Subject: Portable welding arm

Hello,

We supply welding gear to steel fabricators. Many of them have frames and tanks too heavy to bring to a robot cell, and too few welders for the long seams. We want a six-axis collaborative robot arm that one person carries to the work, sets down on the steel, teaches by hand and leaves to weld.

It must carry 3 kg at the tool flange, counting the torch and all that holds it, at 622 mm reach. Each axis needs 180°/s and at least 270° of travel. It should return to a taught point within 0.2 mm. The whole thing stays under 25 kg, and its base within a 320 mm circle. It must stand safely in any pose and come off again in under a minute, without drilling. The steel under it also carries the welding return current.

It has to fit:
- our controller: 48 V, 280 W over a working cycle, through a 7 mm lead
- tool flange ISO 9409-1-50-4-M6
- our fixtures, once taken off its carrying base: four M6 on a 110 mm circle, and two 5 mm pins, each 55 mm to the side and 10 mm toward the cable outlet
- our MIG machine torch: 34 mm mounting tube with a 4 mm keyway, and a 24 mm cable

People work beside it without a fence, so it must notice contact and hold its pose if the power fails. Welders wear gloves and want eleven functions at the torch. A brush of the hand must not strike the arc. Protection is IP54.

We plan 300 a year at a factory cost of about EUR 9,000 without the torch. We are a machine shop with assembly benches. No single tool may cost more than EUR 10,000, and one fitter builds an arm with hand tools.

Regards

---

**What the brief asks of the arm**

The payload alone asks 3 × 9.81 × 0.622 = 18 N m of the shoulder. With the arm's own weight I estimate 58 N m, still to be tested. This load sizes the shoulder joint and the base. The 25 kg limit points to aluminium for the structure.

**1. Standing on the work**

Ballast loses. To resist 58 N m inside a 320 mm circle, the whole machine would have to weigh 58 / (9.81 × 0.16) = 37 kg. Screw clamps need an edge within reach, which the middle of a large plate doesn't offer.

I take three bought switchable magnets of 1,800 N each. Three feet don't rock on uneven plate. Their centres lie on a 114 mm radius, so the magnet on the lifting side has a lever of 114 + 57 = 171 mm. It resists 1,800 × 0.171 = 308 N m, against 58 N m at rest, 107 N m at the shoulder gear's peak and up to 157 N m when the shoulder's brake stops the arm.

The steel is live with return current, so a 4 mm phenolic plate and four flanged bushes separate the aluminium frame from the adapter. The adapter repeats the customer's fixture pattern. A third pin in it keeps the foot from being bolted on back to front.

**2. Reach and folding**

The links are 280, 240 and 102 mm: 622 mm together. The upper arm stands 115 mm to the side of the base axis and the forearm returns to it, so the two pass each other when the elbow folds. A forearm in line with the upper arm would strike it about 110° to each side of straight, short of 270° of travel.

**3. Gears without play**

A planetary gear with 5 arc-minutes of play would let the tool move 0.9 mm at 622 mm. Strain wave gears of 100 to 1 avoid this, and 180°/s then needs 3,000 rpm.

| | Base, shoulder, elbow | Three wrists |
|---|---|---|
| Gear size | 20 | 14 |
| Motor | 0.9 N m | 0.25 N m |
| Rated at the joint | 63 N m | 10 N m |
| Gear, mean / peak | 64 / 107 N m | 14 / 36 N m |

For the large joint:

- **Motor:** 0.9 × 100 × 70 % = 63 N m, against 58 asked. The base's motor is held to 0.4 N m, or 0.4 × 100 × 70 % = 28 N m at the joint, so as not to slip the magnets.
- **Output bearing:** crossed rollers, 40 × 65 × 10. In the base joint the tilting moment loads them with up to 2 × 157 / 0.0525 = 6.0 kN when the shoulder's brake stops the arm, against 10.6 kN static.
- **Flexspline screws:** eight M5 on a 24 mm circle, tightened to 10.8 N m, hold about 156 N m by friction (screw factor 0.2, friction 0.15). A stop by the shoulder's brake asks up to 157 N m, less what stops the rotor itself; that share has to be worked out, and the joint tested.
- **Hub screws:** eight M4 at 3 N m hold only 74 N m by the same sum, so two 4 mm dowels in close slots help at the peak. When the brake stops the arm they carry (157 − 74) / 0.033 = 2,500 N each, or 2,500 / (4 × 5.1) = 123 MPa on the cast slots, against 165 MPa yield.
- **Position:** a second encoder reads the output. One count of 19 bits is 2π × 622 / 2^19 = 0.007 mm at full reach.

Two joint sizes, three of each, serve the cost aim: 900 sets of each a year, in which only the base's brake differs. All six joints share one 68 mm drive board.

**4. Holding still on 280 W**

A brake on the output would need a large coil. I put a spring-applied brake on each motor shaft, where 1.1 N m becomes 110 N m at the shoulder, 1.9 times the load. The base's brake has only 0.4 N m, since a harder stop could slip the magnets. Every motor lets go when its brake closes on a turning arm, since both at once could put (1.1 + 0.9) × 100 / 0.7 = 286 N m on the shoulder's gear, whose momentary peak is 191 N m. The brake alone puts on 157. Six coils take 6 × 0.125 A × 48 V = 36 W. A control rail, separate from the motors' supply, feeds them, so a coasting motor can't keep a brake open.

**5. Housings within the tooling limit**

A die-casting tool for a T-shaped housing would break the EUR 10,000 limit. Milling an arm housing from solid starts with a block of 116 × 90 × 111 mm, 3.1 kg, most of it chips. Sand castings in A356-T6 need only patterns and one core each. Their walls are 4 mm (5 mm in the foot). The two arm housings are identical, and so are the two wrist housings.

The links between them are 6061 tubes, 88 and 64 mm in diameter, bonded and screwed onto spigots.

**6. Keeping spatter and dust out**

Every screw that fixes a joint's parts in the housing is driven from the cap end, so no screw head lies in a turning seam. The gear case's threads run right through the housing's floor, and thread locker seals them. A PTFE ring 0.8 mm thick lies in the 1 mm seam, with a lip seal behind it. O-rings seal the tubes and the flange. A foam gasket lies under each cap.

**7. Cables**

Power and CAN wires run through the hollow joints, with bores of 12 and 7.2 mm. The 24 mm welding cable can't, so it stays outside and slides through a 29 mm eye on the forearm.

**8. Torch and keys**

The keypad sits in line with the flange, where the guiding hand is. The torch hangs 140 mm to the side, so its cable can leave backwards past the wrist. The keypad, bracket and torch weigh about 1.9 kg of the 3 kg.

The arc key lies 2.5 mm below its neighbours and needs 6 N, against 2.6 N for the others.

**9. Carrying**

A milled handle is clamped to the upper arm, with 50 mm between grip and tube for a gloved hand. Clamps need no holes in the tube.

**Making**

- Sand cast, then machined: foot, six joint housings, elbow bend.
- Turned: hubs, seal sleeves, gear cases (7075), bearing plates, motor casings, shafts, cable tubes, link tubes, adapter, tool housing and flange, keypad body and lid, guide post. Seal tracks and shaft seats are ground.
- Milled: base frame, insulating plate, bracket, torch clamps, handle and its clamps.
- Moulded: caps, cap rings, cable supports and key mat, all in simple two-part tools.
- Printed in nylon powder: the cable guide's strap and eye, and the keypad's board carrier, with no tool at 300 a year.
- Cut from sheet: gaskets, seam rings, cable clamp bar.
- Etched and populated: drive, tool and keypad boards.
- Bought: gears, bearings, motors, brakes, encoders, seals, magnets, connectors, latch, torch.

**Assembly and service**

1. Screw the magnets into the frame, then fit insulating plate and adapter.
2. Clamp the lead in the foot and bolt the foot down.
3. Lay seal sleeve and seam ring, then lower the housing over them.
4. Add output bearing, hub, selected shim, gear case, flexspline, cable tube and circular spline.
5. Build the rotor with its bearing plate on the bench and lower it in.
6. Add stator, brake, encoders and board. Plug and tie the wires. In a large joint, let the motor push on its closed brake with 0.6 N m: only the base's may slip. That brake fits the shoulder too, where its 0.4 × 100 = 40 N m wouldn't hold the arm's 58. Then set the base motor's limit and close the cap.
7. Build each next joint on the link before it. Slide the cable guide onto the forearm tube before the first wrist joint closes its end.
8. Fit flange, keypad and torch, close the guide's eye over the welding cable, and clamp on the handle.

For service, four cap screws open a joint. With the cable support off and their lock rings undone, the encoder discs lift off and free board and brake.

**Check against the brief**

- **3 kg with torch:** 58 of 63 N m at the shoulder, about 9 of 10 at wrist 1. Both are estimates; to be tested. A full 3 kg on top of the torch kit would exceed both ratings.
- **Reach 622 mm:** met, 280 + 240 + 102 mm.
- **180°/s:** 3,000 motor rpm; to be tested under load.
- **Travel 270°:** the smallest is the elbow's 300°. There are no hard stops, so the controller must bar poses where arm, guide and cable meet. To be tested with the kit on.
- **0.2 mm:** to be tested.
- **25 kg:** met, at an estimated 21.5 kg.
- **320 mm circle:** met, 277 mm over the fork corners.
- **Standing safely:** not met on thin or painted plate; to be tested on thick clean steel. There the base has 308 N m against tipping, for up to 1.1 × 100 / 0.7 = 157 N m when the shoulder's brake stops the arm. At its gear's peak the base axis would also twist it with 107 N m, which needs a friction of 107 / (3 × 1,800 × 0.114) = 0.17. Thin, oily or painted plate lowers both margins. Dry steel gives only about 0.15, so the base axis has a 0.4 N m brake and the same limit on its motor, at the cost of longer stops, whose sweep must be worked out to set the speed beside people. With the gear's losses either of them twists the base with up to 0.4 × 100 / 0.7 = 57 N m, which needs 57 / (3 × 1,800 × 0.114) = 0.09. Both at once would need 0.19, so the motor lets go when the brake closes on a turning arm. A grip sensor at each magnet, insulated from the live steel, must bar the start on thin or painted plate. Where it reads the field and how its wires reach the controller are still to be worked out, and its limit is to be found by test. It can't feel oil, so the manual has the plate wiped first.
- **Off in a minute:** three half turns of a lever; to be timed.
- **280 W:** at risk. I estimate up to 6 A for the motors while welding, which is 288 W, and the open brakes add 36 W. Only the pauses in a working cycle can bring the mean under 280 W; to be tested. So the controller must measure the current and rest the arm on its brakes between seams until the mean is low enough. By my estimate that costs at least 1 − 280 / (288 + 36) = 14 % of each cycle.
- **Lead, flange, fixture and torch interfaces:** met. The outlet takes the 7 mm lead. The flange has four M6 on 50 mm, a 63 mm rim and a 6 mm pin hole. The foot takes four M6 on 110 mm and two 5 mm pins, 55 mm to the side and 10 mm toward the outlet. The torch clamp is 34 mm with a 4 mm key pin.
- **Contact sensing:** from motor current, without torque sensors; to be tested, as is guiding by hand.
- **Holding on power failure:** brakes sized at 1.9 times the load or more; to be tested. The base's weaker brake gives that only within 20° of level, where the arm turns it with 58 × sin 20° = 20 N m, so the manual forbids steeper steel; the buyer must still say whether his tanks need it.
- **Eleven functions:** not met with gloves. There are eleven keys, but nine are only 8 mm wide, and a gloved fingertip, about 20 mm wide, will press their neighbours too. These keys must grow and spread over the front and one side of the keypad, so that the guiding hand can still hold its back; their places and size are still to be worked out and tested with gloves, and they cost a second board.
- **Guarded arc key:** it is low and stiff, but has no neighbour on its outer side; to be tested. A rim with room for a gloved finger would let a brushing one in too, so the arc must strike only once the key has been held down for a full second.
- **IP54:** not met until three joints are sealed, then to be tested. The weak spot is the cap gasket, which has only 0.7 mm of land beside each screw. Foot, keypad and keypad lid meet their neighbours metal to metal, without a seal in the model; each needs a gasket or sealant.
- **EUR 9,000:** not costed. Two joint sizes, one drive board, sand castings and printed guide parts serve it.
- **Tool limit and hand assembly:** tools not costed; the joints go together from one end.

Two more points stay open. The large gear is rated 52 N m at 2,000 rpm, so long fast work at full reach shortens its life; its hours have to be calculated for the buyer's seams. The torch's cable spring is pressed against the wrist near the ends of axis 6. Either that axis must stop short of contact, with at least 270° left, or the cable must leave the torch at another angle.

**Grip sensors, keys for gloves, three seals: still to be built in**

The model that follows doesn't yet have the grip sensors, the larger keys and the seals at foot, keypad and keypad lid. The sensors hold up its release, because they protect people; the keys and seals must be settled before the first delivery.

design.py (build123d, millimetres) builds the pieces and their assembly, and ends with product, the parts list, where each made piece names the folder of its shop programs. Its other words: bodies: what moves as one, the first standing still; joins: how the copies of a body hold; joints: a tree, each at 0 in the pose drawn; stops: copies that meet at the end of a range; couples: gears, screws, belts and cables; cables: drawn only; order: each copy with the way it comes from, and how far; show: about six seconds of the product at work; stands: false if it is held, hung or bolted down; mounted: what a wall, door or bench holds; bends: pressed aside as the other moves; edge: stands at a table's edge; yearly: how many are made in a year; spec: the ratings, loads, sizes and flows of such a product; drives: what moves each axis; tools: tool points with their payload. Part 1 of 4:

FILE: design.py
"""Portable six-axis collaborative welding arm: 3 kg payload, 622 mm reach, on a magnetic base."""
from dataclasses import dataclass
from functools import cache
from math import cos, pi, radians, sin, sqrt, tan

from build123d import *


# ---------------------------------------------------------------- axes and pose
SHOULDER_HEIGHT = 140  # mounting face to axis 2
UPPER_ARM = 280  # axis 2 to axis 3
FOREARM = 240  # axis 3 to axis 4
WRIST_OFFSET = 102  # along axis 4, and along axis 5
FLANGE_OFFSET = 100  # axis 5 to the flange face
SHOULDER_OFFSET = 115  # axis 1 to the middle of the upper arm
SEAM = 1  # gap at each turning seam
POSE = {"base": 30, "shoulder": 11.5, "elbow": -53.5, "wrist 1": -35, "wrist 2": 86, "wrist 3": 53}  # from the middle of each range
TRAVEL = {"base": 175, "shoulder": 175, "elbow": 150, "wrist 1": 175, "wrist 2": 175, "wrist 3": 175}  # to each side

# ---------------------------------------------------------------- fits and screws
# Screws in the joints are class 12.9. All screws in metal but the caps' and the earth's are set in medium thread locker, which also seals through holes.
# In the joints they are tightened crosswise in three passes, on degreased faces: M2.5 to 0.7 N m, M3 to 1.4 and M4 to 3; standoffs and board screws to 0.3, cap screws to 0.05.
# The flexsplines drive their hubs by friction alone, so their screws get the gear maker's higher torque: M4 5.4 N m, M5 10.8.
SLIP = 0.03  # a pilot is this much under its bore
CLOSE = 0.01  # play of the pilots that centre the gear
PRESS = 0.01  # a pressed seat is this much over
BOND = 0.05  # play of a bonded seat
LEAD = 0.5  # lead-in chamfer
SUNK = 0.25  # countersunk heads lie this far under a round wall
PITCH = {2: 0.4, 2.5: 0.45, 3: 0.5, 4: 0.7, 5: 0.8, 6: 1, 8: 1.25, 12: 1, **dict.fromkeys((9, 13, 14, 18, 33, 38), 0.5)}  # from M9, the fine threads of sockets, buttons and lock rings
CLEAR = {2: 2.4, 2.5: 2.9, 3: 3.4, 4: 4.5, 5: 5.5, 6: 6.6, 8: 9}
CAP_HEAD = {2: (3.8, 1.5), 2.5: (4.5, 2), 3: (5.5, 2.5), 4: (7, 3), 5: (8.5, 4), 6: (10, 5), 8: (13, 6)}  # ISO 4762: head, key
LOW_KEY = {3: 2, 4: 2.5, 5: 3}  # ISO 10642 and ISO 7380
HEAD_SEAT = {2: 4.2, 2.5: 5, 3: 6, 4: 7.5, 5: 9.5, 6: 11, 8: 14}
TAPPING_PILOT = 2.3

# ---------------------------------------------------------------- joint modules
# A module's z runs from its turning seam to its cap
WALL = 4  # as cast
FLOOR = 6  # the housing's inner flange, under the output bearing
PILOT_TOP = 14
LIP_LENGTH = 7  # thicker rim for the cap screws
SEAL_Z, SEAL_WIDTH = 1.5, 4
ROLLER_WIDTH = 10
ROLLER_TOP = FLOOR + ROLLER_WIDTH
NOSE, NOSE_RECESS = 2, 2.5  # the hub's pilot in the next link
PIN_FLOAT = 1  # of a hub's pin along its slot
ZERO_MARK = (1.5, 1, 3)  # notches on both sides of a seam, in line in the middle of its range: width, depth, length
SHIM_T = 0.3  # picked for each joint, so that the gear case nips the outer ring by 0.01 to 0.04 as it seats on the floor
SLEEVE_FOOT = 2  # height and overhang of the flange on which the seal sleeve bears
CASE_FLANGE_TOP = 25.5
CORD, CORD_GROOVE = 1, (1.4, 0.8)  # O-ring, and its groove's width and depth
GLAND = (1.4, 0.8)  # length and depth of the recess for an O-ring on a spigot
CORD_Z = FLOOR + CORD_GROOVE[1] / 2
SKIRT, SPLINE_RECESS = 3, 2.5  # length of a pilot, and depth of the circular spline's seat
CASE_PIN, SPLINE_PIN, CASING_PIN = (3, 10, 5.5), (2.5, 16, 5.5), (2.5, 8, 4)  # clocking dowels: diameter, length, pressed length
BRAKE_PIN, BOARD_PIN, BOARD_PIN_AT = (2.5, 6, 4), (2, 12, 4.5), (21, 75)  # the board's two stand opposite each other: radius, angle
PLATE = 5  # under the windings
BALL_WIDTH = 4
LOCK_RING, LOCK_NOSE, LOCK_THREAD, LOCK_RELIEF = 2, 0.7, 2.8, 0.8  # the ring's thread and nose, and the plate's thread and run-out
CAM_SETBACK, CAM_NIP = 0.3, 0.2  # the wave generator lies under the circular spline's face, and seats on the inner ring before the shaft's end
CAM_SCREW, SHAFT_SEAL_WIDTH = (2.5, 16), 3
ROTOR_OVERHANG = 0.5
CASING_WALL, CASING_BACK, CASING_FLANGE, CASING_SPIGOT, CASING_COLLAR = 3, 4.5, 3, 2.5, 6.5
LEAD_BUSH = 6.5  # lines the casing's hole for the motor leads
FLAT_DEPTH = 0.7  # two flats drive the brake disc
BRAKE_HEIGHT = 11
POST_RADIUS, POST_HEIGHT = 22.5, 5  # board standoffs
BOARD_D, BOARD_HOLE, BOARD_T = 68, 21, 1.6
NOTCH_RADIUS = 29.5  # floor of the board's two cable notches
DISC_D, DISC_T, READER_T, READER_GAP, READER_RADIUS = 30, 0.8, 2, 0.8, 14
DISC_KEY, DISC_NOTCH = 2.5, 3  # width of a code disc's key, and depth of its notch
DISC_RING_WALL, DISC_THREAD, OUTPUT_DISC_HUB = 1.5, 2.4, 5  # a disc's lock ring, the thread's length, and the output disc's height
SEAL_LEAD_IN = 20  # degrees; this cone of the cable tube is also the output disc's seat
SUPPORT_LEG, SUPPORT_T, SUPPORT_EYE, SUPPORT_BOSS = 4.4, 1.2, 6.8, 6.6
LIMITER_D, LIMITER_LENGTH, LIMITER_HEAD = 3.8, 5, (6, 0.8)  # brass sleeves in the support's legs
TIE_RADIUS, TIE_WIDTH, TIE_T, HARNESS_WIDTH, POWER_WIRE = 19, 2.5, 0.8, 6.6, 1.8
PLUG_PITCH, PLUG_WIRE_Z = 3, 6.5
BUS_PLUG_SIZE, MOTOR_PLUG_SIZE = (6, 13, 8), (6, 16, 8)  # depth, width, height
PLUG_DEPTH = BUS_PLUG_SIZE[0]
BRANCH_PLUG, MOTOR_PLUG, TUBE_PLUG = (23.5, 0), (23.5, 120), (27, 240)  # radius and angle on the board
CAP_HEIGHT, CAP_FLANGE, CAP_T, RING_WIDTH, RING_SKIRT = 6, 1.5, 2, 7, 1.4
GASKET_FREE, GASKET_T = 1.5, 1  # closed-cell foam, free and fitted
MOULD_DRAFT = 0.1  # over the height of cap and ring


@dataclass(frozen=True)
class Joint:
    """The sizes of one joint module. Screw circles are (count, thread, circle)."""
    name: str
    d: float  # housing
    length: float  # seam to the top of the cap
    axis_z: float  # seam to the branch's axis
    branch: float  # axis to the branch's face
    blend: float
    roller: tuple  # crossed roller bearing: bore, outside
    shim_bore: float  # DIN 988
    hub_top: float
    hub_screws: tuple
    hub_screw_seat: float
    hub_screw_length: float
    hub_pin: tuple  # two dowels: diameter, length
    gear: int  # strain wave frame size
    spline_d: float
    spline_width: float
    spline_screws: tuple
    cup_d: float
    cup_depth: float
    gear_room: float  # from the cup's rim and the wave generator to the bearing plate
    boss: tuple  # flexspline boss: bore, outside, thickness
    boss_screws: tuple
    boss_screw_length: float
    tube: tuple  # cable tube: bore, outside, flange thickness
    shaft_seal_d: float
    cam_circle: float
    front: tuple  # rotor bearings: bore, outside
    rear: tuple
    stator: tuple  # bore, outside
    stack: float
    winding: float  # height of an end winding
    rotor_bore: float
    brake_d: float
    motor_torque: float
    brake_torque: float  # about twice what weight and payload ask at full reach; a stop by the brake alone stays under the gear's momentary peak
    gear_torque: tuple  # at 2000 rpm, highest mean, repeated peak
    rated: float  # at the joint: within the gear's highest mean, and what the motor gives through it at 70 %

    top = property(lambda j: j.length - CAP_HEIGHT)
    pilot_d = property(lambda j: j.d - 11)
    mouth_d = property(lambda j: j.d - 10)
    sleeve_d = property(lambda j: j.roller[0] + 8)
    seal_d = property(lambda j: j.sleeve_d + 10)
    end_wall = property(lambda j: j.branch - j.d / 2 + 3.5)
    way_d = property(lambda j: j.roller[0] * 0.8 - 8)
    pin_slot = property(lambda j: (j.hub_pin[0], NOSE_RECESS + j.hub_pin[1] / 2))  # width, with no play, and depth
    hub_bore = property(lambda j: round((j.boss[0] + j.tube[0]) / 2, 1))
    spline_z = property(lambda j: j.hub_top + j.cup_depth)
    plate_z = property(lambda j: j.spline_z + j.spline_width)
    cup_room = property(lambda j: round(j.cup_d + 3))
    relief_z = property(lambda j: j.cam_top + j.gear_room)
    front_z = property(lambda j: j.relief_z + LOCK_RING + LOCK_NOSE)
    boss_top = property(lambda j: j.front_z + BALL_WIDTH + 1)
    plate_top = property(lambda j: j.boss_top + SKIRT)
    lock_d = property(lambda j: j.front[1] + 1)
    lock_core = property(lambda j: j.lock_d - 1.08 * PITCH[j.lock_d])
    winding_room = property(lambda j: (j.front[1] + 3, j.casing_d + 2.5))
    cam_top = property(lambda j: j.plate_z - CAM_SETBACK)
    shaft_z = property(lambda j: j.front_z + CAM_NIP)
    shaft_bore = property(lambda j: j.tube[1] + 1)
    stack_z = property(lambda j: j.plate_z + PLATE + 1 + j.winding)
    back_z = property(lambda j: j.stack_z + j.stack + j.winding + 1)
    casing_d = property(lambda j: j.stator[1] + 2 * CASING_WALL)
    brake_z = property(lambda j: j.back_z + CASING_BACK)
    brake_radius = property(lambda j: j.brake_d / 2 - 3.5)  # of its screws
    brake_top = property(lambda j: j.brake_z + BRAKE_HEIGHT)
    board_z = property(lambda j: j.brake_top + POST_HEIGHT)
    board_top = property(lambda j: j.board_z + BOARD_T)
    motor_disc_z = property(lambda j: j.board_z - READER_T - READER_GAP)
    shaft_end = property(lambda j: j.motor_disc_z + LOCK_RING)
    tube_end = property(lambda j: j.board_top + READER_T + READER_GAP + DISC_T)
    lead_z = property(lambda j: j.back_z - 3.5)
    shaft_thread = property(lambda j: j.rear[0] - 2)
    tube_thread = property(lambda j: j.tube[1] - 1)


LARGE = Joint("Large", d=90, length=117, axis_z=60, branch=SHOULDER_OFFSET - 60 - SEAM, blend=8.5, roller=(40, 65), shim_bore=52,
              hub_top=21.2, hub_screws=(8, 4, 33), hub_screw_seat=17, hub_screw_length=30, hub_pin=(4, 12),
              gear=20, spline_d=70, spline_width=7.5, spline_screws=(16, 3, 62), cup_d=50.4, cup_depth=21.3, gear_room=1.6,
              boss=(16, 32, 4), boss_screws=(8, 5, 24), boss_screw_length=12, tube=(12, 15, 2.5), shaft_seal_d=21, cam_circle=25.6,
              front=(30, 37), rear=(20, 27), stator=(43, 60), stack=18, winding=4.5, rotor_bore=32, brake_d=62,
              motor_torque=0.9, brake_torque=1.1, gear_torque=(52, 64, 107), rated=63)
SMALL = Joint("Small", d=80, length=103, axis_z=54, branch=WRIST_OFFSET - 54 - SEAM, blend=6.5, roller=(30, 55), shim_bore=45,
              hub_top=20.5, hub_screws=(6, 3, 22.5), hub_screw_seat=16.5, hub_screw_length=25, hub_pin=(3, 8),
              gear=14, spline_d=50, spline_width=6, spline_screws=(8, 3, 44), cup_d=35.3, cup_depth=18.5, gear_room=1.2,
              boss=(11, 23, 3), boss_screws=(6, 4, 17), boss_screw_length=10, tube=(7.2, 10, 2), shaft_seal_d=14, cam_circle=19,
              front=(25, 32), rear=(15, 21), stator=(35, 50), stack=8, winding=4, rotor_bore=26, brake_d=52,
              motor_torque=0.25, brake_torque=0.25, gear_torque=(10, 14, 36), rated=10)
SIZES = [LARGE] * 3 + [SMALL] * 3
BASE_TORQUE, BASE_RATED = 0.4, 28  # limit of the base axis's brake and of its motor, and what the motor then gives at the joint; more could slip the magnets
BRAKE_PARTS = ("brake body", "brake armature", "brake disc")  # the base axis has its own, of the same size


@dataclass(frozen=True)
class Tube:
    """A link tube, bonded with retaining compound and screwed to two spigots. Spigots and screws are"""
    d: float
    bore: float
    seat: float  # spigot diameter
    start: float  # from the housing's axis
    lap: float
    screws: tuple  # count, thread, length

    tip_d = property(lambda t: t.seat - 2 * GLAND[1])  # the spigot's tip carries an O-ring, inboard of the screws
    tip_z = property(lambda t: t.lap - 2)


UPPER_TUBE = Tube(d=88, bore=80, seat=81, start=54, lap=17, screws=(8, 4, 10))
FORE_TUBE = Tube(d=64, bore=57, seat=58, start=52, lap=20, screws=(6, 3, 8))
SPIGOT_WALL, SPIGOT_PLAY = 6, 0.08
ELBOW_REACH = 60  # axis 3 to the forearm tube
BAND_FROM, BAND_WIDTH, BAND_T, BAND_BORE = 208, 19, 1, UPPER_TUBE.d - 0.08  # the sleeving is 3 % smaller, and is drawn as stretched over the screws

# ---------------------------------------------------------------- foot and magnetic base
FOOT_D, FOOT_RIM, FOOT_NECK_D, FOOT_NECK_Z, FOOT_WALL = 128, 14, 90, 63, 5
FOOT_HEIGHT = SHOULDER_HEIGHT - LARGE.axis_z - SEAM
FOOT_CIRCLE, FOOT_HOLE, FOOT_SEAT = 110, 6.7, 19
FOOT_PIN, FOOT_PIN_AT, FOOT_SLOT = 5, (10, 55), 8
SAND_DRAFT = 1.5
LEAD_D, LEAD_Z, OUTLET_WIDTH = 7, 7.5, 10  # the arm's lead, and its notch on the foot's +x side
BAR_X, BAR_SPAN, BAR_WIDTH, BAR_T = 50, 30, 11, 2
BAR_Z, BAR_SEAT, LEAD_GRIP = LEAD_Z - LEAD_D / 2, 12, 0.8
OUTLET_HEIGHT, OUTLET_DEPTH, OUTLET_KEY = BAR_Z + LEAD_D + 1.5, 8, (4.4, 16)
OUTLET_KEY_X, GRIP_Z = FOOT_D / 2 - OUTLET_DEPTH + OUTLET_KEY[0] / 2, BAR_Z + LEAD_D - LEAD_GRIP
CONNECTOR_X, CONNECTOR, CONNECTOR_SCREWS, CONNECTOR_EAR = 28, (16, 16, 9), 23, 3
EARTH_ANGLE = 24
LUG_Y, LUG_T, LUG_LENGTH = 21, 0.8, 9
FRAME_Z, FRAME_T, FRAME_ANGLE = 3, 36, -47
FORK_ROOT, FORK_TIP, FORK_WIDTH, FORK_CORNER = 94, 134, 68, 5.5
FRAME_POCKET, FRAME_DECK, FRAME_EYE = 128, 12, 50
ADAPTER_D, ADAPTER_T, ADAPTER_WELL, ADAPTER_FLOOR, ADAPTER_CIRCLE, ADAPTER_PILOT = 152, 25, 96, 10, 76, 40
BARRIER_T, BUSH_D, BUSH_FLANGE, WASHER = 4, 10, (18, 2), (8.4, 16, 1.6)  # insulation against the welding current
MAGNET_WIDTH, MAGNET_HEIGHT, MAGNET_CAP = 56, 41, (36, 54, 19)
MAGNET_DEPTH = FORK_TIP - FORK_ROOT
MAGNET_DISC, MAGNET_DISC_T = 34, 17
MAGNET_SCREW_SPAN, MAGNET_SCREW_Z = 26, 10
MAGNET_HOLE_SPAN, MAGNET_HOLE_Z, STEM_COLLAR = 44, 18, (13, 3)
KNOB_D, KNOB_LENGTH, KNOB_Z, STEM_D = 15, 44, 81, 8
MOUNT_Z = FRAME_Z + FRAME_T + BARRIER_T + ADAPTER_T

# ---------------------------------------------------------------- wrist end; z runs out of the flange face
TOOL_D, TOOL_BORE, TOOL_FLOOR = 78, 63, 8
TOOL_Z = SMALL.axis_z + SEAM - FLANGE_OFFSET
FLANGE_T, FLANGE_SCREW_CIRCLE = 12, 70.4
ISO_RIM, ISO_RIM_HEIGHT, ISO_RECESS, ISO_CIRCLE, ISO_PIN = 63, 6, 31.5, 50, 6  # ISO 9409-1-50-4-M6
LIGHT_Z, LIGHT_WIDTH, LIGHT_DEPTH = -37.5, 4, 1.5
PORT_Z, PORT_SEAT, PORT_SEAT_D = -23, 37.5, 17  # M12 socket and teaching buttons
TOOL_BOARD_D, TOOL_BOARD_HOLE, TOOL_BOARD_CIRCLE, TOOL_SPACER = 58, 12, 48, 3
TOOL_BOARD_Z = TOOL_Z + TOOL_FLOOR + TOOL_SPACER
TOOL_PLUG, PORT_PLUG_RADIUS, LIGHT_PLUG, PORT_ANGLES = (20, 180), 17, (23, 112.5), (0, 90, 270)
PORT_PLUG_SIZE, LEAD_PLUG_SIZE, LEAD_WIRE_Z = (5, 9, 7), (4, 6, 7), 5.4  # both pass the M12 holes

# ---------------------------------------------------------------- keypad, bracket and torch
KEYPAD_D, KEYPAD_BORE, KEYPAD_LENGTH, KEYPAD_FLOOR, KEYPAD_LAP = 66, 61, 102, 6, 5
LID_T, LID_SPIGOT, LID_BOSS = 2, 2, 4
KEY_BOARD_X, KEY_BOARD_WIDTH, KEY_BOARD_NOTCH, KEY_PLUG_Z, RAIL_Y = 22, 33, (-4, 25), 36, 13
KEY_BOARD_SCREWS, KEY_PLUG_SIZE = [(5.5, 14), (5.5, 85.5)], (3.2, 7, 7)  # the plug passes the grommet's hole
KEY_BOARD_Z = (KEYPAD_FLOOR, KEYPAD_LENGTH - LID_SPIGOT - 0.3)
KEY_TOP, ARC_KEY_TOP, KEY_CAP_T, KEY_PLAY, KEY_CORNER = 34.5, 32, 2, 0.3, 2  # the arc key lies low between its neighbours
MAT_T, MAT_WIDTH, MAT_Z, SWITCH_HEIGHT = 1, 37, (26, 99.5), 2.5
SMALL_KEY, WIDE_KEY = (8, 8), (13, 15)  # across, along
SMALL_KEYS = [(y, z) for z in (66, 79, 92) for y in (-11, 0, 11)]
WIDE_KEYS = [(-7.6, 49), (7.6, 49)]
ARC_KEY = SMALL_KEYS[0]
LAMP, LAMP_Z = (8, 3), 31
GROMMET_ANGLE, GROMMET_Z, GROMMET_D, KEY_LEAD_D = -28, 18, 8, 5
BRACKET_ANGLE = -15  # against the keys
BRACKET_Z = KEYPAD_LENGTH + LID_T
BRACKET_T, BRACKET_D, BRACKET_END, BRACKET_TIP, BRACKET_SEAT = 18, 70, 114, 40, 10
BRACKET_PIN, SADDLE_PIN, TORCH_PIN = (3, 14, 6), (4, 14, 8), (4, 8, 5)  # diameter, length, pressed length
BRACKET_PIN_AT = Rot(0, 0, 202.5) * Pos(KEYPAD_BORE / 2, 0, 0)
TORCH_OFFSET, TORCH_D = 140, 34  # the torch's insulated mounting tube
CLAMP_HEIGHT, CLAMP_WIDTH, CLAMP_GAP, CLAMP_EAR, CLAMP_CROWN, CLAMP_TONGUE = 32, 58, 1, 8, 24, 16
CLAMP_SCREWS = (48, 16)  # across, along
CLAMP_Z = BRACKET_Z + (BRACKET_T - CLAMP_HEIGHT) / 2
BOOT_Z, BOOT_D, COLLAR_Z = (52, CLAMP_Z), 40, (233, 268)
NECK_D, NECK_STRAIGHT, NECK_RADIUS, NECK_BEND, NECK_END = 14, 32, 70, 38, 20
NOZZLE_D, NOZZLE_LENGTH, INSULATOR = 22, 68, 6
HOSE_D, COIL_D, COIL_WIRE = 24, 34, 2.8
COIL_PITCHES = [3.6] * 4 + [7.7] * 13 + [3.6] * 2  # wound close at both ends
COIL_BEND, COIL_TILT, COIL_ANGLE = 240, (12, 41), 142  # the spring bows with the cable

# ---------------------------------------------------------------- handle and cable guide
HANDLE_CLAMPS, HANDLE_WIDTH = (66, 188), 16  # along the upper arm
HANDLE_FOOT, HANDLE_KNEE, HANDLE_BACK, HANDLE_GRIP, HANDLE_T = 66, 77, 103, 80, 9
COLLAR_D, COLLAR_GAP, COLLAR_EAR, COLLAR_SCREWS = 100, 1, (8, 110), 100
GUIDE_X, GUIDE_ANGLE = 143, 12  # along the forearm, and round it
STRAP_WIDTH, STRAP_T, STRAP_WINDOW, STRAP_GAP, SADDLE = 26, 2.4, 9, 3, 46
STRIP_WIDTH, STRIP_T, STRIP_SQUEEZE = 8, 2, 0.2  # rubber under each band
STRAP_BORE = FORE_TUBE.d + 2 * (STRIP_T - STRIP_SQUEEZE)
LATCH_ANGLE, LATCH_SEAT, LATCH_WIDTH, LATCH_SCREWS = 145, 41, 26, (-17, -9, 17)
GUIDE_POST_D, GUIDE_POST = 22, 30
EYE_D, EYE_BORE, EYE_WIDTH, EYE_FOOT, EYE_SHIFT, EYE_SCREWS = 50, 29, 32, 26, 8, 40
EYE_FIN, EYE_FIN_T = ((-21, 4), (-21, 12), (-43, 18), (-44, 15)), 6  # beside the post: outline, thickness

# ---------------------------------------------------------------- where the links stand
FOOT = Pos(0, 0, MOUNT_Z) * Rot(0, 0, 90 - POSE["base"])
FRAME = Pos(0, 0, FRAME_Z) * Rot(0, 0, FRAME_ANGLE)
UPPER = Pos(0, -SHOULDER_OFFSET, MOUNT_Z + SHOULDER_HEIGHT) * Rot(90, 0, 0) * Rot(0, 0, 90 + POSE["shoulder"])  # x along the arm, z along its axes
FORE = UPPER * Pos(UPPER_ARM, 0, -SHOULDER_OFFSET) * Rot(0, 0, POSE["elbow"])
WRIST_1 = FORE * Pos(FOREARM, 0, WRIST_OFFSET) * Rot(0, 0, POSE["wrist 1"])
WRIST_2 = WRIST_1 * Pos(WRIST_OFFSET, 0, 0) * Rot(POSE["wrist 2"], 0, 0)
FLANGE = WRIST_2 * Pos(0, 0, FLANGE_OFFSET) * Rot(0, 0, POSE["wrist 3"])
Z_TO_X, OVER = Rot(0, 90, 0), Rot(0, 180, 0)
MODULES = [Pos(0, 0, MOUNT_Z + FOOT_HEIGHT + SEAM) * Rot(0, 0, -90),
           UPPER * Pos(0, 0, -LARGE.axis_z),
           UPPER * Pos(UPPER_ARM, 0, -LARGE.axis_z) * Rot(0, 0, 180),
           FORE * Pos(FOREARM, 0, SMALL.axis_z) * OVER,
           WRIST_1 * Z_TO_X * Pos(0, 0, SMALL.axis_z) * Rot(180, 0, 0),
           WRIST_2 * Pos(0, 0, SMALL.axis_z) * OVER]


def branch_face(j):
    return Pos(j.branch, 0, j.axis_z) * Z_TO_X


FOOT_FACE, ELBOW_FACE, TOOL_FACE = Pos(0, 0, FOOT_HEIGHT), Pos(0, 0, LARGE.branch), Pos(0, 0, TOOL_Z) * OVER  # faces that take a hub
OUTPUTS = [face * Pos(0, 0, SEAM) for face in (FOOT * FOOT_FACE, MODULES[0] * branch_face(LARGE), FORE * ELBOW_FACE,
                                               MODULES[4] * branch_face(SMALL), MODULES[5] * branch_face(SMALL), FLANGE * TOOL_FACE)]
UPPER_LENGTH = UPPER_ARM - 2 * UPPER_TUBE.start
FORE_LENGTH = FOREARM - ELBOW_REACH - FORE_TUBE.start
ELBOW_END = Pos(ELBOW_REACH, 0, 0) * Z_TO_X
UPPER_AXIS = UPPER * Z_TO_X * Rot(0, 0, 90)  # z along the arm, x toward the handle
GUIDE = FORE * Pos(GUIDE_X, 0, 0) * Z_TO_X * Rot(0, 0, 90 + GUIDE_ANGLE)  # z along the arm, x toward the cable
EYE = GUIDE * Pos(SADDLE + GUIDE_POST + EYE_FOOT, 0, EYE_SHIFT)
LATCH = Rot(0, 0, LATCH_ANGLE) * Pos(LATCH_SEAT, 0, 0) * Z_TO_X * Rot(0, 0, 90)
BRACKET = FLANGE * Rot(0, 0, BRACKET_ANGLE)
TORCH = BRACKET * Pos(TORCH_OFFSET, 0, 0)
NOZZLE = Pos(-NECK_RADIUS, 0, COLLAR_Z[1] + NECK_STRAIGHT) * Rot(0, -NECK_BEND, 0) * Pos(NECK_RADIUS, 0, NECK_END)
KEY_BOARD = Plane((KEY_BOARD_X, 0, 0), x_dir=(0, 1, 0), z_dir=(1, 0, 0)).location  # the board's y is the keypad's z
KEY_PLUG = KEY_BOARD * Pos(0, KEY_PLUG_Z, 0) * Rot(0, 0, 90) * OVER  # on the back, x toward the lead
MAGNETS = [Rot(0, 0, FRAME_ANGLE + a) * Pos((FORK_ROOT + FORK_TIP) / 2, 0, 0) for a in (0, 120, 240)]

UP = (Align.CENTER, Align.CENTER, Align.MIN)
DOWN = (Align.CENTER, Align.CENTER, Align.MAX)


# ================================================================ sketches and holes
def turned(*corners, plane=Plane.XZ):
    """Half section of a round piece, from corners (diameter, z) or (diameter, z, chamfer)."""
    spots, points = [Vector(c[0] / 2, c[1]) for c in corners], []
    for i, corner in enumerate(corners):
        neighbours = (spots[i - 1], spots[(i + 1) % len(spots)])
        points += [spots[i] + (n - spots[i]).normalized() * corner[2] for n in neighbours] if len(corner) == 3 else [spots[i]]
    return plane * Face(Wire.make_polygon(points))


def ring(bore, outside, z0, z1, edge=None):
    """Half section of a plain ring."""
    return turned(*[(*c, edge) if edge else c for c in ((bore, z0), (outside, z0), (outside, z1), (bore, z1))])


def circle_of(count, circle, z, start=0.0):
    """Places on a bolt circle, z up."""
    return [Rot(0, 0, start + 360 * i / count) * Pos(circle / 2, 0, z) for i in range(count)]


def radial(angle, radius, z):
    """A place on a round wall, z outward."""
    return Rot(0, 0, angle) * Pos(radius, 0, z) * Z_TO_X


def from_below(places):
    return [p * OVER for p in places]


@dataclass
class Holes:
    """Equal holes. Each place lies in a mouth, with z out of the work."""
    places: list
    d: float
    depth: float
    kind: str = "plain"  # plain, tapped or reamed
    blind: bool = False
    seat: tuple = None  # counterbore: diameter, depth
    sink: float = None  # diameter of a 90 degree countersink

    core = property(lambda h: h.d - PITCH[h.d])
    run_out = property(lambda h: 2 * PITCH[h.d])  # drilled beyond a blind thread

    def heads(self):
        """Where the screws of these holes bear."""
        drop = self.seat[1] if self.seat else 0
        return [p * Pos(0, 0, -drop) for p in self.places]

    def reversed(self):
        """The same through holes, seen from their other mouths."""
        return Holes([p * Pos(0, 0, -self.depth) * OVER for p in self.places], self.d, self.depth, self.kind)

    def threads(self):
        return [thread(self.d, p, 0, -self.depth) for p in self.places]


def thread(d, place, z0, z1, male=False):
    return {"male": male, "d": d, "pitch": PITCH[d], "from": list((place * Pos(0, 0, z0)).position), "to": list((place * Pos(0, 0, z1)).position)}


def drill(*patterns):
    """Cuts patterns of holes in the piece that is being built."""
    for h in patterns:
        with Locations(*h.places):
            Cylinder(h.d / 2, h.depth, align=DOWN, mode=Mode.SUBTRACT)
            if h.kind == "tapped" and h.blind:
                Cylinder(h.core / 2, h.depth + h.run_out, align=DOWN, mode=Mode.SUBTRACT)
            if h.seat:
                Cylinder(h.seat[0] / 2, h.seat[1], align=DOWN, mode=Mode.SUBTRACT)
            if h.sink:
                with Locations((0, 0, 1)):
                    Cone(h.d / 4, h.sink / 2 + 1, h.sink / 2 + 1 - h.d / 4, align=DOWN, mode=Mode.SUBTRACT)


def pin_seat(pin, place):
    """The blind hole that a dowel is pressed into."""
    return Holes([place], pin[0] - 2 * PRESS, pin[2], "reamed", blind=True)


def zero_marks(face, radius):
    """Cuts the two notches in the rim of a face at a turning seam."""
    width, depth, length = ZERO_MARK
    with BuildSketch(Plane(face)) as marks:
        with PolarLocations(radius + depth, 2, 90):
            SlotOverall(4 * depth, width)
    extrude(marks.sketch, amount=-length, mode=Mode.SUBTRACT)


def hub_threads(j, face, depth):
    """Threads for a hub's screws, in the link that it is fixed to."""
    count, m, circle = j.hub_screws
    return Holes([face * p for p in circle_of(count, circle, -NOSE_RECESS, 180 / count)], m, depth - NOSE_RECESS, "tapped")


def hub_seat(j, face, depth):
    """Cuts the recess that centres a hub, the cable way, the threads, and the radial slots in which its pins take torque."""
    d = j.roller[0]
    revolve(face * turned((0, 0), (d + 2 * LEAD, 0), (d, -LEAD), (d, -NOSE_RECESS), (j.way_d, -NOSE_RECESS), (j.way_d, -depth), (0, -depth)),
            Axis(face.position, Plane(face).z_dir), mode=Mode.SUBTRACT)
    width, slot_depth = j.pin_slot
    with BuildSketch(Plane(face)) as slots:
        with PolarLocations(j.hub_screws[2] / 2, 2):
            SlotCenterToCenter(PIN_FLOAT, width)
    extrude(slots.sketch, amount=-slot_depth, mode=Mode.SUBTRACT)
    drill(hub_threads(j, face, depth))
    zero_marks(face, j.d / 2 - 1)


def spigot_threads(t, end):
    count, m, _ = t.screws
    return Holes([end * radial(360 * (i + 0.5) / count, t.seat / 2, t.lap / 2) for i in range(count)], m, SPIGOT_WALL + 1, "tapped")


def spigot(t, end):
    """Adds the spigot for a link tube."""
    revolve(end * turned((0, -1), (t.seat - SPIGOT_PLAY, -1), (t.seat - SPIGOT_PLAY, t.tip_z), (t.tip_d, t.tip_z), (t.tip_d, t.lap, LEAD), (0, t.lap)),
            Axis(end.position, Plane(end).z_dir))


# ================================================================ housings and links
def tube_end(j, t):
    return Pos(t.start, 0, j.axis_z) * Z_TO_X


def case_circle(j, z):
    count = j.spline_screws[0]
    return circle_of(count, j.pilot_d - 6, z, 180 / count)


def case_pin_hole(j):
    return Holes([Pos(j.pilot_d / 2 - 3, 0, FLOOR)], CASE_PIN[0] - 2 * PRESS, FLOOR, "reamed")


def cap_circle(j, z):
    return circle_of(4, j.d - 6, z, 45)


def housing_holes(j):
    return Holes(from_below(case_circle(j, 0)), 3, FLOOR, "tapped"), Holes(cap_circle(j, j.top), 2, 5.4, "tapped", blind=True)


def housing_skin(j, branch_d, reach, z0, z1):
    """Barrel and branch, blended."""
    with BuildPart() as skin:
        with Locations((0, 0, -10)):
            Cylinder(j.d / 2, j.length + 20, align=UP, rotation=(0, 0, 180))
        with BuildSketch(Plane((0, 0, j.axis_z), x_dir=(0, 0, -1), z_dir=(1, 0, 0))):
            Circle(branch_d / 2)
        extrude(amount=reach)
        fillet([e for e in skin.edges() if e.geom_type not in (GeomType.LINE, GeomType.CIRCLE)], j.blend)
        with Locations((0, 0, z0)):
            Box(3 * j.d, 3 * j.d, z1 - z0, align=UP, mode=Mode.INTERSECT)
    return skin.part


def branch_room(j, t):
    """Half section of the room in a branch: open through a spigot, or shut by an end wall with a boss."""
    plane = Plane((0, 0, j.axis_z), x_dir=(0, 0, -1), z_dir=(0, -1, 0))
    if t:
        wide, narrow = t.d - 2 * WALL, t.seat - 2 * SPIGOT_WALL
        return turned((0, 0), (wide, 0), (wide, t.start - 11), (narrow, t.start - 3), (narrow, t.start + t.lap), (0, t.start + t.lap), plane=plane)
    wide, boss = j.d - 2 - 2 * WALL, j.roller[0] + 2
    return turned((0, 0), (wide, 0), (wide, j.branch - 7, 2), (boss + 12, j.branch - 7), (boss, j.branch - j.end_wall), (0, j.branch - j.end_wall), plane=plane)


def make_housing(j, t=None):
    """T-shaped joint housing. Its branch ends in the spigot for tube t, or else in the seat for a hub."""
    inside = j.d - 2 * WALL
    with BuildPart() as housing:
        add(housing_skin(j, t.d if t else j.d - 2, t.start if t else j.branch, 0, j.top))
        if t:
            spigot(t, tube_end(j, t))
        revolve(turned((0, 0), (j.seal_d - 5, 0), (j.seal_d - 5, SEAL_Z), (j.seal_d, SEAL_Z), (j.seal_d, FLOOR, LEAD), (j.pilot_d, FLOOR),
                       (j.pilot_d, PILOT_TOP), (inside, PILOT_TOP + 3), (inside, j.top - LIP_LENGTH - 1.5), (j.mouth_d, j.top - LIP_LENGTH),
                       (j.mouth_d, j.top), (0, j.top)), mode=Mode.SUBTRACT)
        revolve(branch_room(j, t), Axis((0, 0, j.axis_z), (1, 0, 0)), mode=Mode.SUBTRACT)
        if t:
            drill(spigot_threads(t, tube_end(j, t)))
        else:
            hub_seat(j, branch_face(j), j.end_wall)
        drill(*housing_holes(j), case_pin_hole(j))
        zero_marks(OVER, j.d / 2)
    return housing.part


def tube_holes(t, length):
    count, m, _ = t.screws
    places = [radial(360 * (i + 0.5) / count, t.d / 2, z) for z in (t.lap / 2, length - t.lap / 2) for i in range(count)]
    return Holes(places, CLEAR[m], (t.d - t.seat) / 2 + 0.5, sink=2.24 * m + 2 * SUNK)


def make_link_tube(t, length):
    with BuildPart() as tube:
        deep = t.lap + 0.5
        revolve(turned((t.seat, 0, LEAD), (t.d, 0, 0.3), (t.d, length, 0.3), (t.seat, length, LEAD), (t.seat, length - deep),
                       (t.bore, length - deep - 1), (t.bore, deep + 1), (t.seat, deep)))
        drill(tube_holes(t, length))
    return tube.part


@cache
def elbow_body(wall=0):
    """The bend from the face of axis 3 into the forearm: circles that fan between an inner and an outer quarter ellipse."""
    wide, narrow, rise = LARGE.d / 2 - 1, FORE_TUBE.d / 2, LARGE.branch
    with BuildPart() as bend:
        sections = []
        for step in range(7):
            a = pi / 2 * step / 6
            inner = Vector(ELBOW_REACH - (ELBOW_REACH - wide) * cos(a), 0, rise - (rise - narrow) * sin(a))
            outer = Vector(ELBOW_REACH - (ELBOW_REACH + wide) * cos(a), 0, rise - (rise + narrow) * sin(a))
            across = inner - outer
            plane = Plane((inner + outer) / 2, x_dir=across, z_dir=Vector(0, 1, 0).cross(across))
            sections.append(Face(Wire.make_circle(across.length / 2 - wall, plane)))
        loft(sections)
    return bend.part


@cache
def elbow_room():
    boss, narrow = LARGE.roller[0] + 2, FORE_TUBE.seat - 2 * SPIGOT_WALL
    with BuildPart() as room:
        add(elbow_body(WALL))
        revolve(ELBOW_FACE * turned((0, 1), (110, 1), (110, -7), (boss + 12, -7), (boss, -LARGE.end_wall), (0, -LARGE.end_wall)), mode=Mode.SUBTRACT)
        revolve(ELBOW_END * turned((0, 1), (72, 1), (72, -16), (narrow, -3), (0, -3)), Axis.X, mode=Mode.SUBTRACT)
        with Locations(ELBOW_END * Pos(0, 0, -3)):
            Cylinder(narrow / 2, FORE_TUBE.lap + 3, align=UP)
    return room.part


def make_elbow():
    with BuildPart() as elbow:
        add(elbow_body())
        spigot(FORE_TUBE, ELBOW_END)
        add(elbow_room(), mode=Mode.SUBTRACT)
        hub_seat(LARGE, ELBOW_FACE, LARGE.end_wall)
        drill(spigot_threads(FORE_TUBE, ELBOW_END))
    return elbow.part


def make_band():
    with BuildPart() as band:
        revolve(ring(BAND_BORE, BAND_BORE + 2 * BAND_T, 0, BAND_WIDTH))
    return band.part


FOOT_BOLTS = Holes(circle_of(4, FOOT_CIRCLE, FOOT_SEAT + 1.6, 45), FOOT_HOLE, FOOT_SEAT + 1.6, seat=(12, 1.6))
FOOT_PIN_HOLE = Holes(from_below([Pos(*FOOT_PIN_AT, 0)]), FOOT_PIN, 10, "reamed", blind=True)
BAR_THREADS = Holes(from_below([Pos(BAR_X, s * BAR_SPAN / 2, BAR_Z) for s in (-1, 1)]), 3, 7, "tapped", blind=True)
EARTH_THREAD = Holes([radial(EARTH_ANGLE, FOOT_D / 2, 7)], 4, 9, "tapped", blind=True, seat=(9, 1.7))


def vee(z, apex, nose, spread):
    """A round-nosed V that opens along +x from its apex: the section of a bolt recess, and of the lobe behind it."""
    s, c, draft = sin(radians(spread)), cos(radians(spread)), z * tan(radians(SAND_DRAFT))
    apex, nose = apex - draft, nose + draft
    x, y = apex + nose * (1 - s), nose * c
    with BuildSketch(Plane.XY.offset(z)) as section:
        with BuildLine():
            ThreePointArc((x, -y), (apex, 0), (x, y))
            Polyline((x, y), (x + 30 * c, y + 30 * s), (80, 0), (x + 30 * c, -y - 30 * s), (x, -y))
        make_face()
    return section.sketch


def foot_room(stock=0):
    """The foot's hollow, with lobes behind the bolt recesses, and for the earth screw, the pins and the clamp bar."""
    slope, top, rim, neck = tan(radians(SAND_DRAFT)), FOOT_HEIGHT, FOOT_D - 2 * FOOT_WALL, FOOT_NECK_D - 2 * FOOT_WALL
    with BuildPart() as room:
        revolve(turned((0, -stock), (rim + 2 * slope * stock, -stock), (rim - 2 * slope * FOOT_RIM, FOOT_RIM), (neck, FOOT_NECK_Z), (neck - 1, top - 7, 2),
                       (54, top - 7), (42, top - LARGE.end_wall), (0, top - LARGE.end_wall)))
        for angle in range(45, 360, 90):
            loft([Rot(0, 0, angle) * vee(z, 44.5, 12, 50) for z in (-5, FOOT_NECK_Z)], mode=Mode.SUBTRACT)
        loft([Rot(0, 0, EARTH_ANGLE) * vee(z, 50.5, 6, 30) for z in (BAR_Z - 1.5, FOOT_NECK_Z)], mode=Mode.SUBTRACT)
        for side in (-1, 1):
            loft([Pos(FOOT_PIN_AT[0], 0) * Rot(0, 0, 90 * side) * vee(z, FOOT_PIN_AT[1] - 7, 6, 30) for z in (-5, FOOT_NECK_Z)], mode=Mode.SUBTRACT)
            loft([Pos(0, side * BAR_SPAN / 2) * vee(z, BAR_X - 4.5, 4.5, 10) for z in (BAR_Z - 1.5, FOOT_NECK_Z)], mode=Mode.SUBTRACT)
        with BuildSketch(Plane.XY.offset(GRIP_Z - 1.6)):  # pad that the lead is clamped on
            with Locations((BAR_X + 9, 0)):
                Rectangle(20, BAR_SPAN)
        extrude(amount=40, taper=-SAND_DRAFT, mode=Mode.SUBTRACT)
    return room.part


def foot_skin(stock=0):
    """The foot's outside, with stock on its two ends."""
    slope, top = tan(radians(SAND_DRAFT)), FOOT_HEIGHT
    with BuildPart() as foot:
        revolve(turned((0, -stock), (FOOT_D + 2 * slope * stock, -stock), (FOOT_D - 2 * slope * FOOT_RIM, FOOT_RIM), (FOOT_D - 3, FOOT_SEAT + 2), (FOOT_NECK_D, FOOT_NECK_Z, 3),
                       (FOOT_NECK_D - 2 * slope * (top + stock - FOOT_NECK_Z), top + stock), (0, top + stock)))
        for angle in range(45, 360, 90):  # bolt recesses
            loft([Rot(0, 0, angle) * vee(z, 48.8, 6.2, 25) for z in (FOOT_BOLTS.depth, FOOT_NECK_Z)], mode=Mode.SUBTRACT)
    return foot.part


def make_foot():
    with BuildPart() as foot:
        add(foot_skin())
        add(foot_room(), mode=Mode.SUBTRACT)
        hub_seat(LARGE, FOOT_FACE, LARGE.end_wall)
        with BuildSketch():  # outlet
            with Locations((FOOT_D / 2, 0)):
                RectangleRounded(2 * OUTLET_DEPTH, OUTLET_WIDTH, 2)
            with Locations((OUTLET_KEY_X, 0)):
                RectangleRounded(*OUTLET_KEY, 2)
        extrude(amount=OUTLET_HEIGHT, mode=Mode.SUBTRACT)
        with Locations((BAR_X + 2, 0)):  # milled bed that sets the grip on the lead
            Box(16, OUTLET_WIDTH, GRIP_Z, align=UP, mode=Mode.SUBTRACT)
        with BuildSketch():  # seat of the clamp bar
            with Locations((BAR_X, 0)):
                SlotCenterToCenter(BAR_SPAN, BAR_SEAT, rotation=90)
        extrude(amount=BAR_Z, mode=Mode.SUBTRACT)
        with BuildSketch():
            with Locations((FOOT_PIN_AT[0], -FOOT_PIN_AT[1])):
                SlotOverall(FOOT_SLOT, FOOT_PIN + SLIP, rotation=90)
        extrude(amount=FOOT_PIN_HOLE.depth, mode=Mode.SUBTRACT)
        drill(FOOT_BOLTS, FOOT_PIN_HOLE, BAR_THREADS, EARTH_THREAD)
    return foot.part


CONNECTOR_THREADS = Holes([Pos(CONNECTOR_X - BAR_X, s * CONNECTOR_SCREWS / 2, BAR_T) for s in (-1, 1)], 2.5, BAR_T, "tapped")
LUG_THREAD = Holes([Pos(CONNECTOR_X - BAR_X, LUG_Y, BAR_T)], 3, BAR_T, "tapped")


def make_outlet_grommet():
    """Slides into the foot's outlet from below; the mounting face presses it home."""
    with BuildPart() as grommet:
        with BuildSketch(Plane.XY.offset(-0.4)):
            with Locations((FOOT_D / 2 - OUTLET_DEPTH / 2, 0)):
                Rectangle(OUTLET_DEPTH, OUTLET_WIDTH + 0.5)
            with Locations((OUTLET_KEY_X, 0)):
                RectangleRounded(*OUTLET_KEY, 2)
        extrude(amount=OUTLET_HEIGHT + 0.8)
        with Locations(Pos(FOOT_D / 2, 0, LEAD_Z) * Z_TO_X):
            Cylinder(LEAD_D / 2, 3 * OUTLET_DEPTH, mode=Mode.SUBTRACT)
    return grommet.part


def make_earth_lug():
    with BuildPart() as lug:
        revolve(ring(3.2, 6, 0, LUG_T))
        with Locations((5, 0, 0)):
            Box(5, 2.6, LUG_T, align=UP)
        with Locations(Pos(LUG_LENGTH, 0, 1.6) * Z_TO_X):
            Cylinder(1.5, 4.5, align=DOWN)
            Cylinder(0.75, 4.5, align=DOWN, mode=Mode.SUBTRACT)
    return lug.part


def make_clamp_bar():
    """Grips the arm's lead. Its tongue carries the base connector and the earth lug, and it lies on bare metal of the foot."""
    reach = CONNECTOR_X - BAR_X
    with BuildPart() as bar:
        with BuildSketch():
            SlotCenterToCenter(BAR_SPAN, BAR_WIDTH, rotation=90)
            Rectangle(CONNECTOR[0] / 2 - reach, CONNECTOR[1], align=(Align.MAX, Align.CENTER))
            with Locations((reach, (LUG_Y - CONNECTOR_SCREWS / 2) / 2)):
                SlotCenterToCenter(LUG_Y + CONNECTOR_SCREWS / 2, BAR_WIDTH, rotation=90)
            with GridLocations(0, BAR_SPAN, 1, 2):
                Circle(CLEAR[3] / 2, mode=Mode.SUBTRACT)
        extrude(amount=BAR_T)
        drill(CONNECTOR_THREADS, LUG_THREAD)
    return bar.part


def make_base_connector():
    """Socket with two ears, and the plug of the arm's lead in it."""
    long, wide, high = CONNECTOR
    with BuildPart() as connector:
        Box(long, wide - 2, high - 1, align=UP)
        with Locations((-2, 0)):
            Box(long - 4, wide, high, align=UP)
        with BuildSketch():
            SlotCenterToCenter(CONNECTOR_SCREWS, 7, rotation=90)
            with GridLocations(0, CONNECTOR_SCREWS, 1, 2):
                Circle(CLEAR[2.5] / 2, mode=Mode.SUBTRACT)
        extrude(amount=CONNECTOR_EAR)
    return connector.part


# ================================================================ made pieces of a joint
def hub_holes(j):
    count, m, circle = j.hub_screws
    cup_count, cup_m, cup_circle = j.boss_screws
    return (Holes(circle_of(count, circle, j.hub_top, 180 / count), CLEAR[m], j.hub_top + SEAM + NOSE, seat=(HEAD_SEAT[m], j.hub_top - j.hub_screw_seat)),
            Holes(circle_of(cup_count, cup_circle, j.hub_top), cup_m, 7, "tapped", blind=True))


def hub_pins(j):
    d, length = j.hub_pin
    return Holes(from_below(circle_of(2, j.hub_screws[2], -SEAM - NOSE)), d - 2 * PRESS, length / 2, "reamed", blind=True)


def hub_pin_places(j):
    return [p * Pos(0, 0, -hub_pins(j).depth) for p in hub_pins(j).places]


def make_output_hub(j):
    """Centres the flexspline on its spigot and the cable tube in it, and clamps the inner ring and the seal sleeve to the next link."""
    seat, collar, end = j.roller[0] - CLOSE, j.roller[0] + 7, -SEAM - NOSE
    pilot, pilot_top, way, step = j.boss[0] - CLOSE, j.hub_top + j.boss[2] - 0.5, j.tube[0] + 1, j.hub_top - SKIRT - 0.5
    with BuildPart() as hub:
        revolve(turned((way, end, 1), (seat, end, LEAD), (seat, ROLLER_TOP), (collar, ROLLER_TOP), (collar, j.hub_top, LEAD), (pilot, j.hub_top),
                       (pilot, pilot_top, 0.3), (j.hub_bore, pilot_top, 0.3), (j.hub_bore, step), (way, step - LEAD)))
        drill(*hub_holes(j), hub_pins(j))
    return hub.part


def sleeve_section(j, stock=0):
    """Half section of the seal sleeve, with stock on its ground faces."""
    bore, land, foot = j.roller[0] + SLIP - 2 * stock, j.sleeve_d + 2 * stock, j.sleeve_d + 2 * SLEEVE_FOOT
    low, shoulder, high, edge = -SEAM - stock, SLEEVE_FOOT - SEAM, FLOOR + stock, LEAD + 2 * stock
    return turned((bore, low, edge), (foot, low, 0.3 + stock), (foot, shoulder), (land, shoulder, LEAD - stock), (land, high, edge), (bore, high, edge))


def make_seal_sleeve(j):
    """The lip seal runs on it, and its foot spreads the hub screws' force on the next link."""
    with BuildPart() as sleeve:
        revolve(sleeve_section(j))
    return sleeve.part


def make_seam_ring(j):
    with BuildPart() as seam:
        with BuildSketch():
            Circle(j.d / 2 - 1.5)
            Circle(j.sleeve_d / 2 + SLEEVE_FOOT + 0.3, mode=Mode.SUBTRACT)
        extrude(amount=0.8 * SEAM)
    return seam.part


def spline_pin_at(j, z):
    count, _, circle = j.spline_screws
    return Rot(0, 0, 180 / count) * Pos(circle / 2, 0, z)


def gear_case_holes(j):
    count, m, circle = j.spline_screws
    return (Holes(case_circle(j, CASE_FLANGE_TOP), CLEAR[3], CASE_FLANGE_TOP - FLOOR),
            Holes(circle_of(count, circle, j.spline_z), m, 9.5, "tapped", blind=True), pin_seat(SPLINE_PIN, spline_pin_at(j, j.spline_z)))


SCALLOP_D, CASE_SLOT = 11, (CASE_PIN[0] + SLIP, 8, 5)  # the slot for the housing's dowel: width, length, depth


def scallops(j):
    """Room for the case screws' heads, where the neck is as wide as their circle."""
    return [p * Pos(SCALLOP_D / 2 - 3.2, 0, 0) for p in case_circle(j, CASE_FLANGE_TOP)] if j.pilot_d - 12 < j.spline_d else []


def case_slot(j):
    return Pos(j.pilot_d / 2 - 0.7, 0) * SlotOverall(CASE_SLOT[1], CASE_SLOT[0])


def make_gear_case(j):
    """Seats on the housing's floor, nips the outer ring through a shim, and centres the circular spline in its rim."""
    foot, flange, neck, seat, bore = FLOOR, j.pilot_d - 2 * SLIP, j.spline_d + 4, j.roller[1], j.cup_room
    groove, groove_top, rim, shoulder = seat + 2 * CORD_GROOVE[0], foot + CORD_GROOVE[1], j.spline_z + SPLINE_RECESS, ROLLER_TOP + SHIM_T
    slot = Pos(0, 0, foot) * case_slot(j)
    with BuildPart() as case:
        revolve(turned((groove, foot), (flange, foot, LEAD), (flange, CASE_FLANGE_TOP), (neck, CASE_FLANGE_TOP), (neck, rim, 0.3), (j.spline_d + CLOSE, rim, LEAD),
                       (j.spline_d + CLOSE, j.spline_z), (bore, j.spline_z), (bore, j.hub_top + 1), (seat - 8, j.hub_top + 1), (seat - 8, shoulder), (seat, shoulder),
                       (seat, groove_top, 0.3), (groove, groove_top)))
        for place in scallops(j):
            with Locations(place):
                Cylinder(SCALLOP_D / 2, j.spline_z, align=UP, mode=Mode.SUBTRACT)
        extrude(slot, amount=CASE_SLOT[2], mode=Mode.SUBTRACT)
        drill(*gear_case_holes(j))
    return case.part


def cable_tube_holes(j):
    count, m, circle = j.boss_screws
    return Holes(circle_of(count, circle, j.hub_top + j.boss[2] + j.tube[2]), CLEAR[m], j.tube[2])


HEAD_RELIEF = (0.3, 10)  # beside the flexspline screws: depth, length


def key_notch(z):
    """Cuts the notch that clocks a code disc, in the end of a tube."""
    with Locations((0, 0, z)):
        Box(DISC_D / 2, DISC_KEY, DISC_NOTCH, align=(Align.MIN, Align.CENTER, Align.MAX), mode=Mode.SUBTRACT)


def cone_rise(j, d):
    """How far above the seal's land the cable tube's cone has narrowed to d."""
    return (j.tube[1] - d) / 2 / tan(radians(SEAL_LEAD_IN))


def make_cable_tube(j):
    """Clamps the flexspline, shields the harness from the rotor and turns the output encoder.
    The shaft seal slides down its cone onto the ground land, which is hardened under the lip; a fitting sleeve covers thread and notch meanwhile."""
    bore, outside, thick = j.tube
    pilot, neck, end = j.hub_bore - CLOSE, outside - 2 * HEAD_RELIEF[0], j.tube_thread
    start, flange, seat = j.hub_top - SKIRT, j.hub_top + j.boss[2], j.tube_end - OUTPUT_DISC_HUB
    land = flange + thick + HEAD_RELIEF[1]
    with BuildPart() as tube:
        revolve(turned((bore, start, 0.3), (pilot, start, 0.3), (pilot, flange), (j.boss[1], flange), (j.boss[1], flange + thick), (neck, flange + thick), (neck, land),
                       (outside, land), (outside, seat), (end, seat + cone_rise(j, end)), (end, j.tube_end, 0.3), (bore, j.tube_end, 0.3)))
        key_notch(j.tube_end)
        drill(cable_tube_holes(j))
    return tube.part


def casing_circle(j, z):
    return circle_of(4, j.pilot_d - 5, z, 45)


def casing_pin_at(j, z):
    return Rot(0, 0, 45) * casing_circle(j, z)[0]

def bearing_plate_holes(j):
    count, m, circle = j.spline_screws
    return (Holes(circle_of(count, circle, j.plate_z + PLATE), CLEAR[m], PLATE, seat=(HEAD_SEAT[m], 3.2)),
            Holes(casing_circle(j, j.plate_top), 2.5, 6, "tapped", blind=True),
            Holes([spline_pin_at(j, j.plate_z + PLATE)], SPLINE_PIN[0] + 0.2, PLATE), pin_seat(CASING_PIN, casing_pin_at(j, j.plate_top)))


def make_bearing_plate(j):
    """Its skirt centres it on the circular spline, and it is relieved over the cup and the wave generator.
    A lock ring clamps the front bearing in it, which holds the rotor both ways; its rim pilots the motor casing."""
    z, skirt, seat, pilot = j.plate_z, j.spline_d + CLOSE, j.front[1] - PRESS, j.casing_d + 3
    eye, shoulder, core, run_out = j.front[1] - 2, j.front_z + BALL_WIDTH, j.lock_core, j.relief_z + LOCK_THREAD + LOCK_RELIEF
    with BuildPart() as plate:
        revolve(turned((skirt, z - SKIRT, LEAD), (j.spline_d + 6, z - SKIRT, LEAD), (j.spline_d + 6, z), (j.pilot_d - 0.5, z, 1), (j.pilot_d - 0.5, j.plate_top),
                       (pilot, j.plate_top, 0.3), (pilot, j.boss_top), (eye, j.boss_top), (eye, shoulder), (seat, shoulder), (seat, run_out + 0.4), (core, run_out),
                       (core, j.relief_z + LOCK_THREAD), (j.lock_d, j.relief_z + LOCK_THREAD), (j.lock_d, j.relief_z), (j.cup_room, j.relief_z), (j.cup_room, z), (skirt, z)))
        revolve(ring(*j.winding_room, z + PLATE, j.boss_top), mode=Mode.SUBTRACT)
        drill(*bearing_plate_holes(j))
    return plate.part


def cam_threads(j):
    m, length = CAM_SCREW
    return Holes(from_below(circle_of(4, j.cam_circle, j.shaft_z, 45)), m, j.spline_z + length + 0.8 - j.shaft_z, "tapped", blind=True)


def make_rotor_shaft(j):
    pilot, front, rear, seat, end = j.shaft_bore + 2 - CLOSE, j.front[0] + PRESS, j.rear[0] + PRESS, j.rotor_bore - SLIP, j.shaft_thread
    front_top, collar = j.front_z + BALL_WIDTH, j.front[1] - 3
    rotor_z, rotor_top = j.stack_z - ROTOR_OVERHANG, j.stack_z + j.stack + ROTOR_OVERHANG + LEAD
    with BuildPart() as shaft:
        revolve(turned((j.shaft_bore, j.shaft_z - SKIRT), (pilot, j.shaft_z - SKIRT, 0.3), (pilot, j.shaft_z), (front, j.shaft_z, 0.3), (front, front_top),
                       (j.front[0] + 2.4, front_top), (j.front[0] + 2.4, front_top + LEAD), (collar, front_top + LEAD), (collar, rotor_z), (seat, rotor_z),
                       (seat, rotor_top, LEAD), (j.rear[0] + 2, rotor_top), (j.rear[0] + 2, j.back_z), (rear, j.back_z), (rear, j.brake_z - 0.5),
                       (j.rear[0] - 0.1, j.brake_z), (j.rear[0] - 0.1, j.brake_top - 2), (end, j.brake_top - 2), (end, j.shaft_end, 0.3), (j.shaft_bore, j.shaft_end)))
        with Locations((0, 0, j.brake_z + 1)):
            with PolarLocations(j.rear[0] / 2 - FLAT_DEPTH + 2, 2):
                Box(4, j.rear[0], BRAKE_HEIGHT, align=UP, mode=Mode.SUBTRACT)
        key_notch(j.shaft_end)
        drill(cam_threads(j))
    return shaft.part


def brake_circle(j, z):
    return circle_of(3, 2 * j.brake_radius, z, 30)


def brake_pin_at(j, z):
    return Rot(0, 0, 180) * brake_circle(j, z)[0]


def board_pin_circle(z):
    return circle_of(2, 2 * BOARD_PIN_AT[0], z, BOARD_PIN_AT[1])


def post_circle(z):
    return circle_of(3, 2 * POST_RADIUS, z, 60)


def motor_casing_holes(j):
    return (Holes(casing_circle(j, j.plate_top + CASING_FLANGE), CLEAR[2.5], CASING_FLANGE),
            Holes(brake_circle(j, j.brake_z), 2.5, CASING_BACK, "tapped"),
            Holes([radial(MOTOR_PLUG[1] - 6, j.casing_d / 2, j.lead_z)], LEAD_BUSH, CASING_WALL + 1.5),
            Holes([casing_pin_at(j, j.plate_top + CASING_FLANGE)], CASING_PIN[0] + 0.2, CASING_FLANGE),
            Holes([brake_pin_at(j, j.brake_z)], BRAKE_PIN[0] - 2 * PRESS, CASING_BACK, "reamed"))


def make_motor_casing(j):
    """Its collar centres the brake, which carries the board, and shuts the linings' dust in."""
    collar, top = j.brake_d + 3, j.brake_z + CASING_COLLAR
    flange, pilot, seat, stack_top = j.plate_top, j.casing_d + 3 - SLIP, j.stator[1] + BOND, j.stack_z + j.stack
    with BuildPart() as casing:
        revolve(turned((seat, flange - CASING_SPIGOT, LEAD), (pilot, flange - CASING_SPIGOT, LEAD), (pilot, flange), (j.pilot_d - 0.5, flange), (j.pilot_d - 0.5, flange + CASING_FLANGE),
                       (j.casing_d, flange + CASING_FLANGE), (j.casing_d, j.brake_z + 1), (collar, j.brake_z + 1), (collar, top), (j.brake_d + SLIP, top, LEAD),
                       (j.brake_d + SLIP, j.brake_z), (j.rear[1] + 0.01, j.brake_z), (j.rear[1] + 0.01, j.back_z, 0.3),
                       (j.stator[1] - 1.6, j.back_z), (j.stator[1] - 1.6, stack_top), (seat, stack_top)))
        drill(*motor_casing_holes(j))
    return casing.part


def on_board(spot, z=BOARD_T):
    return Rot(0, 0, spot[1]) * Pos(spot[0], 0, z)
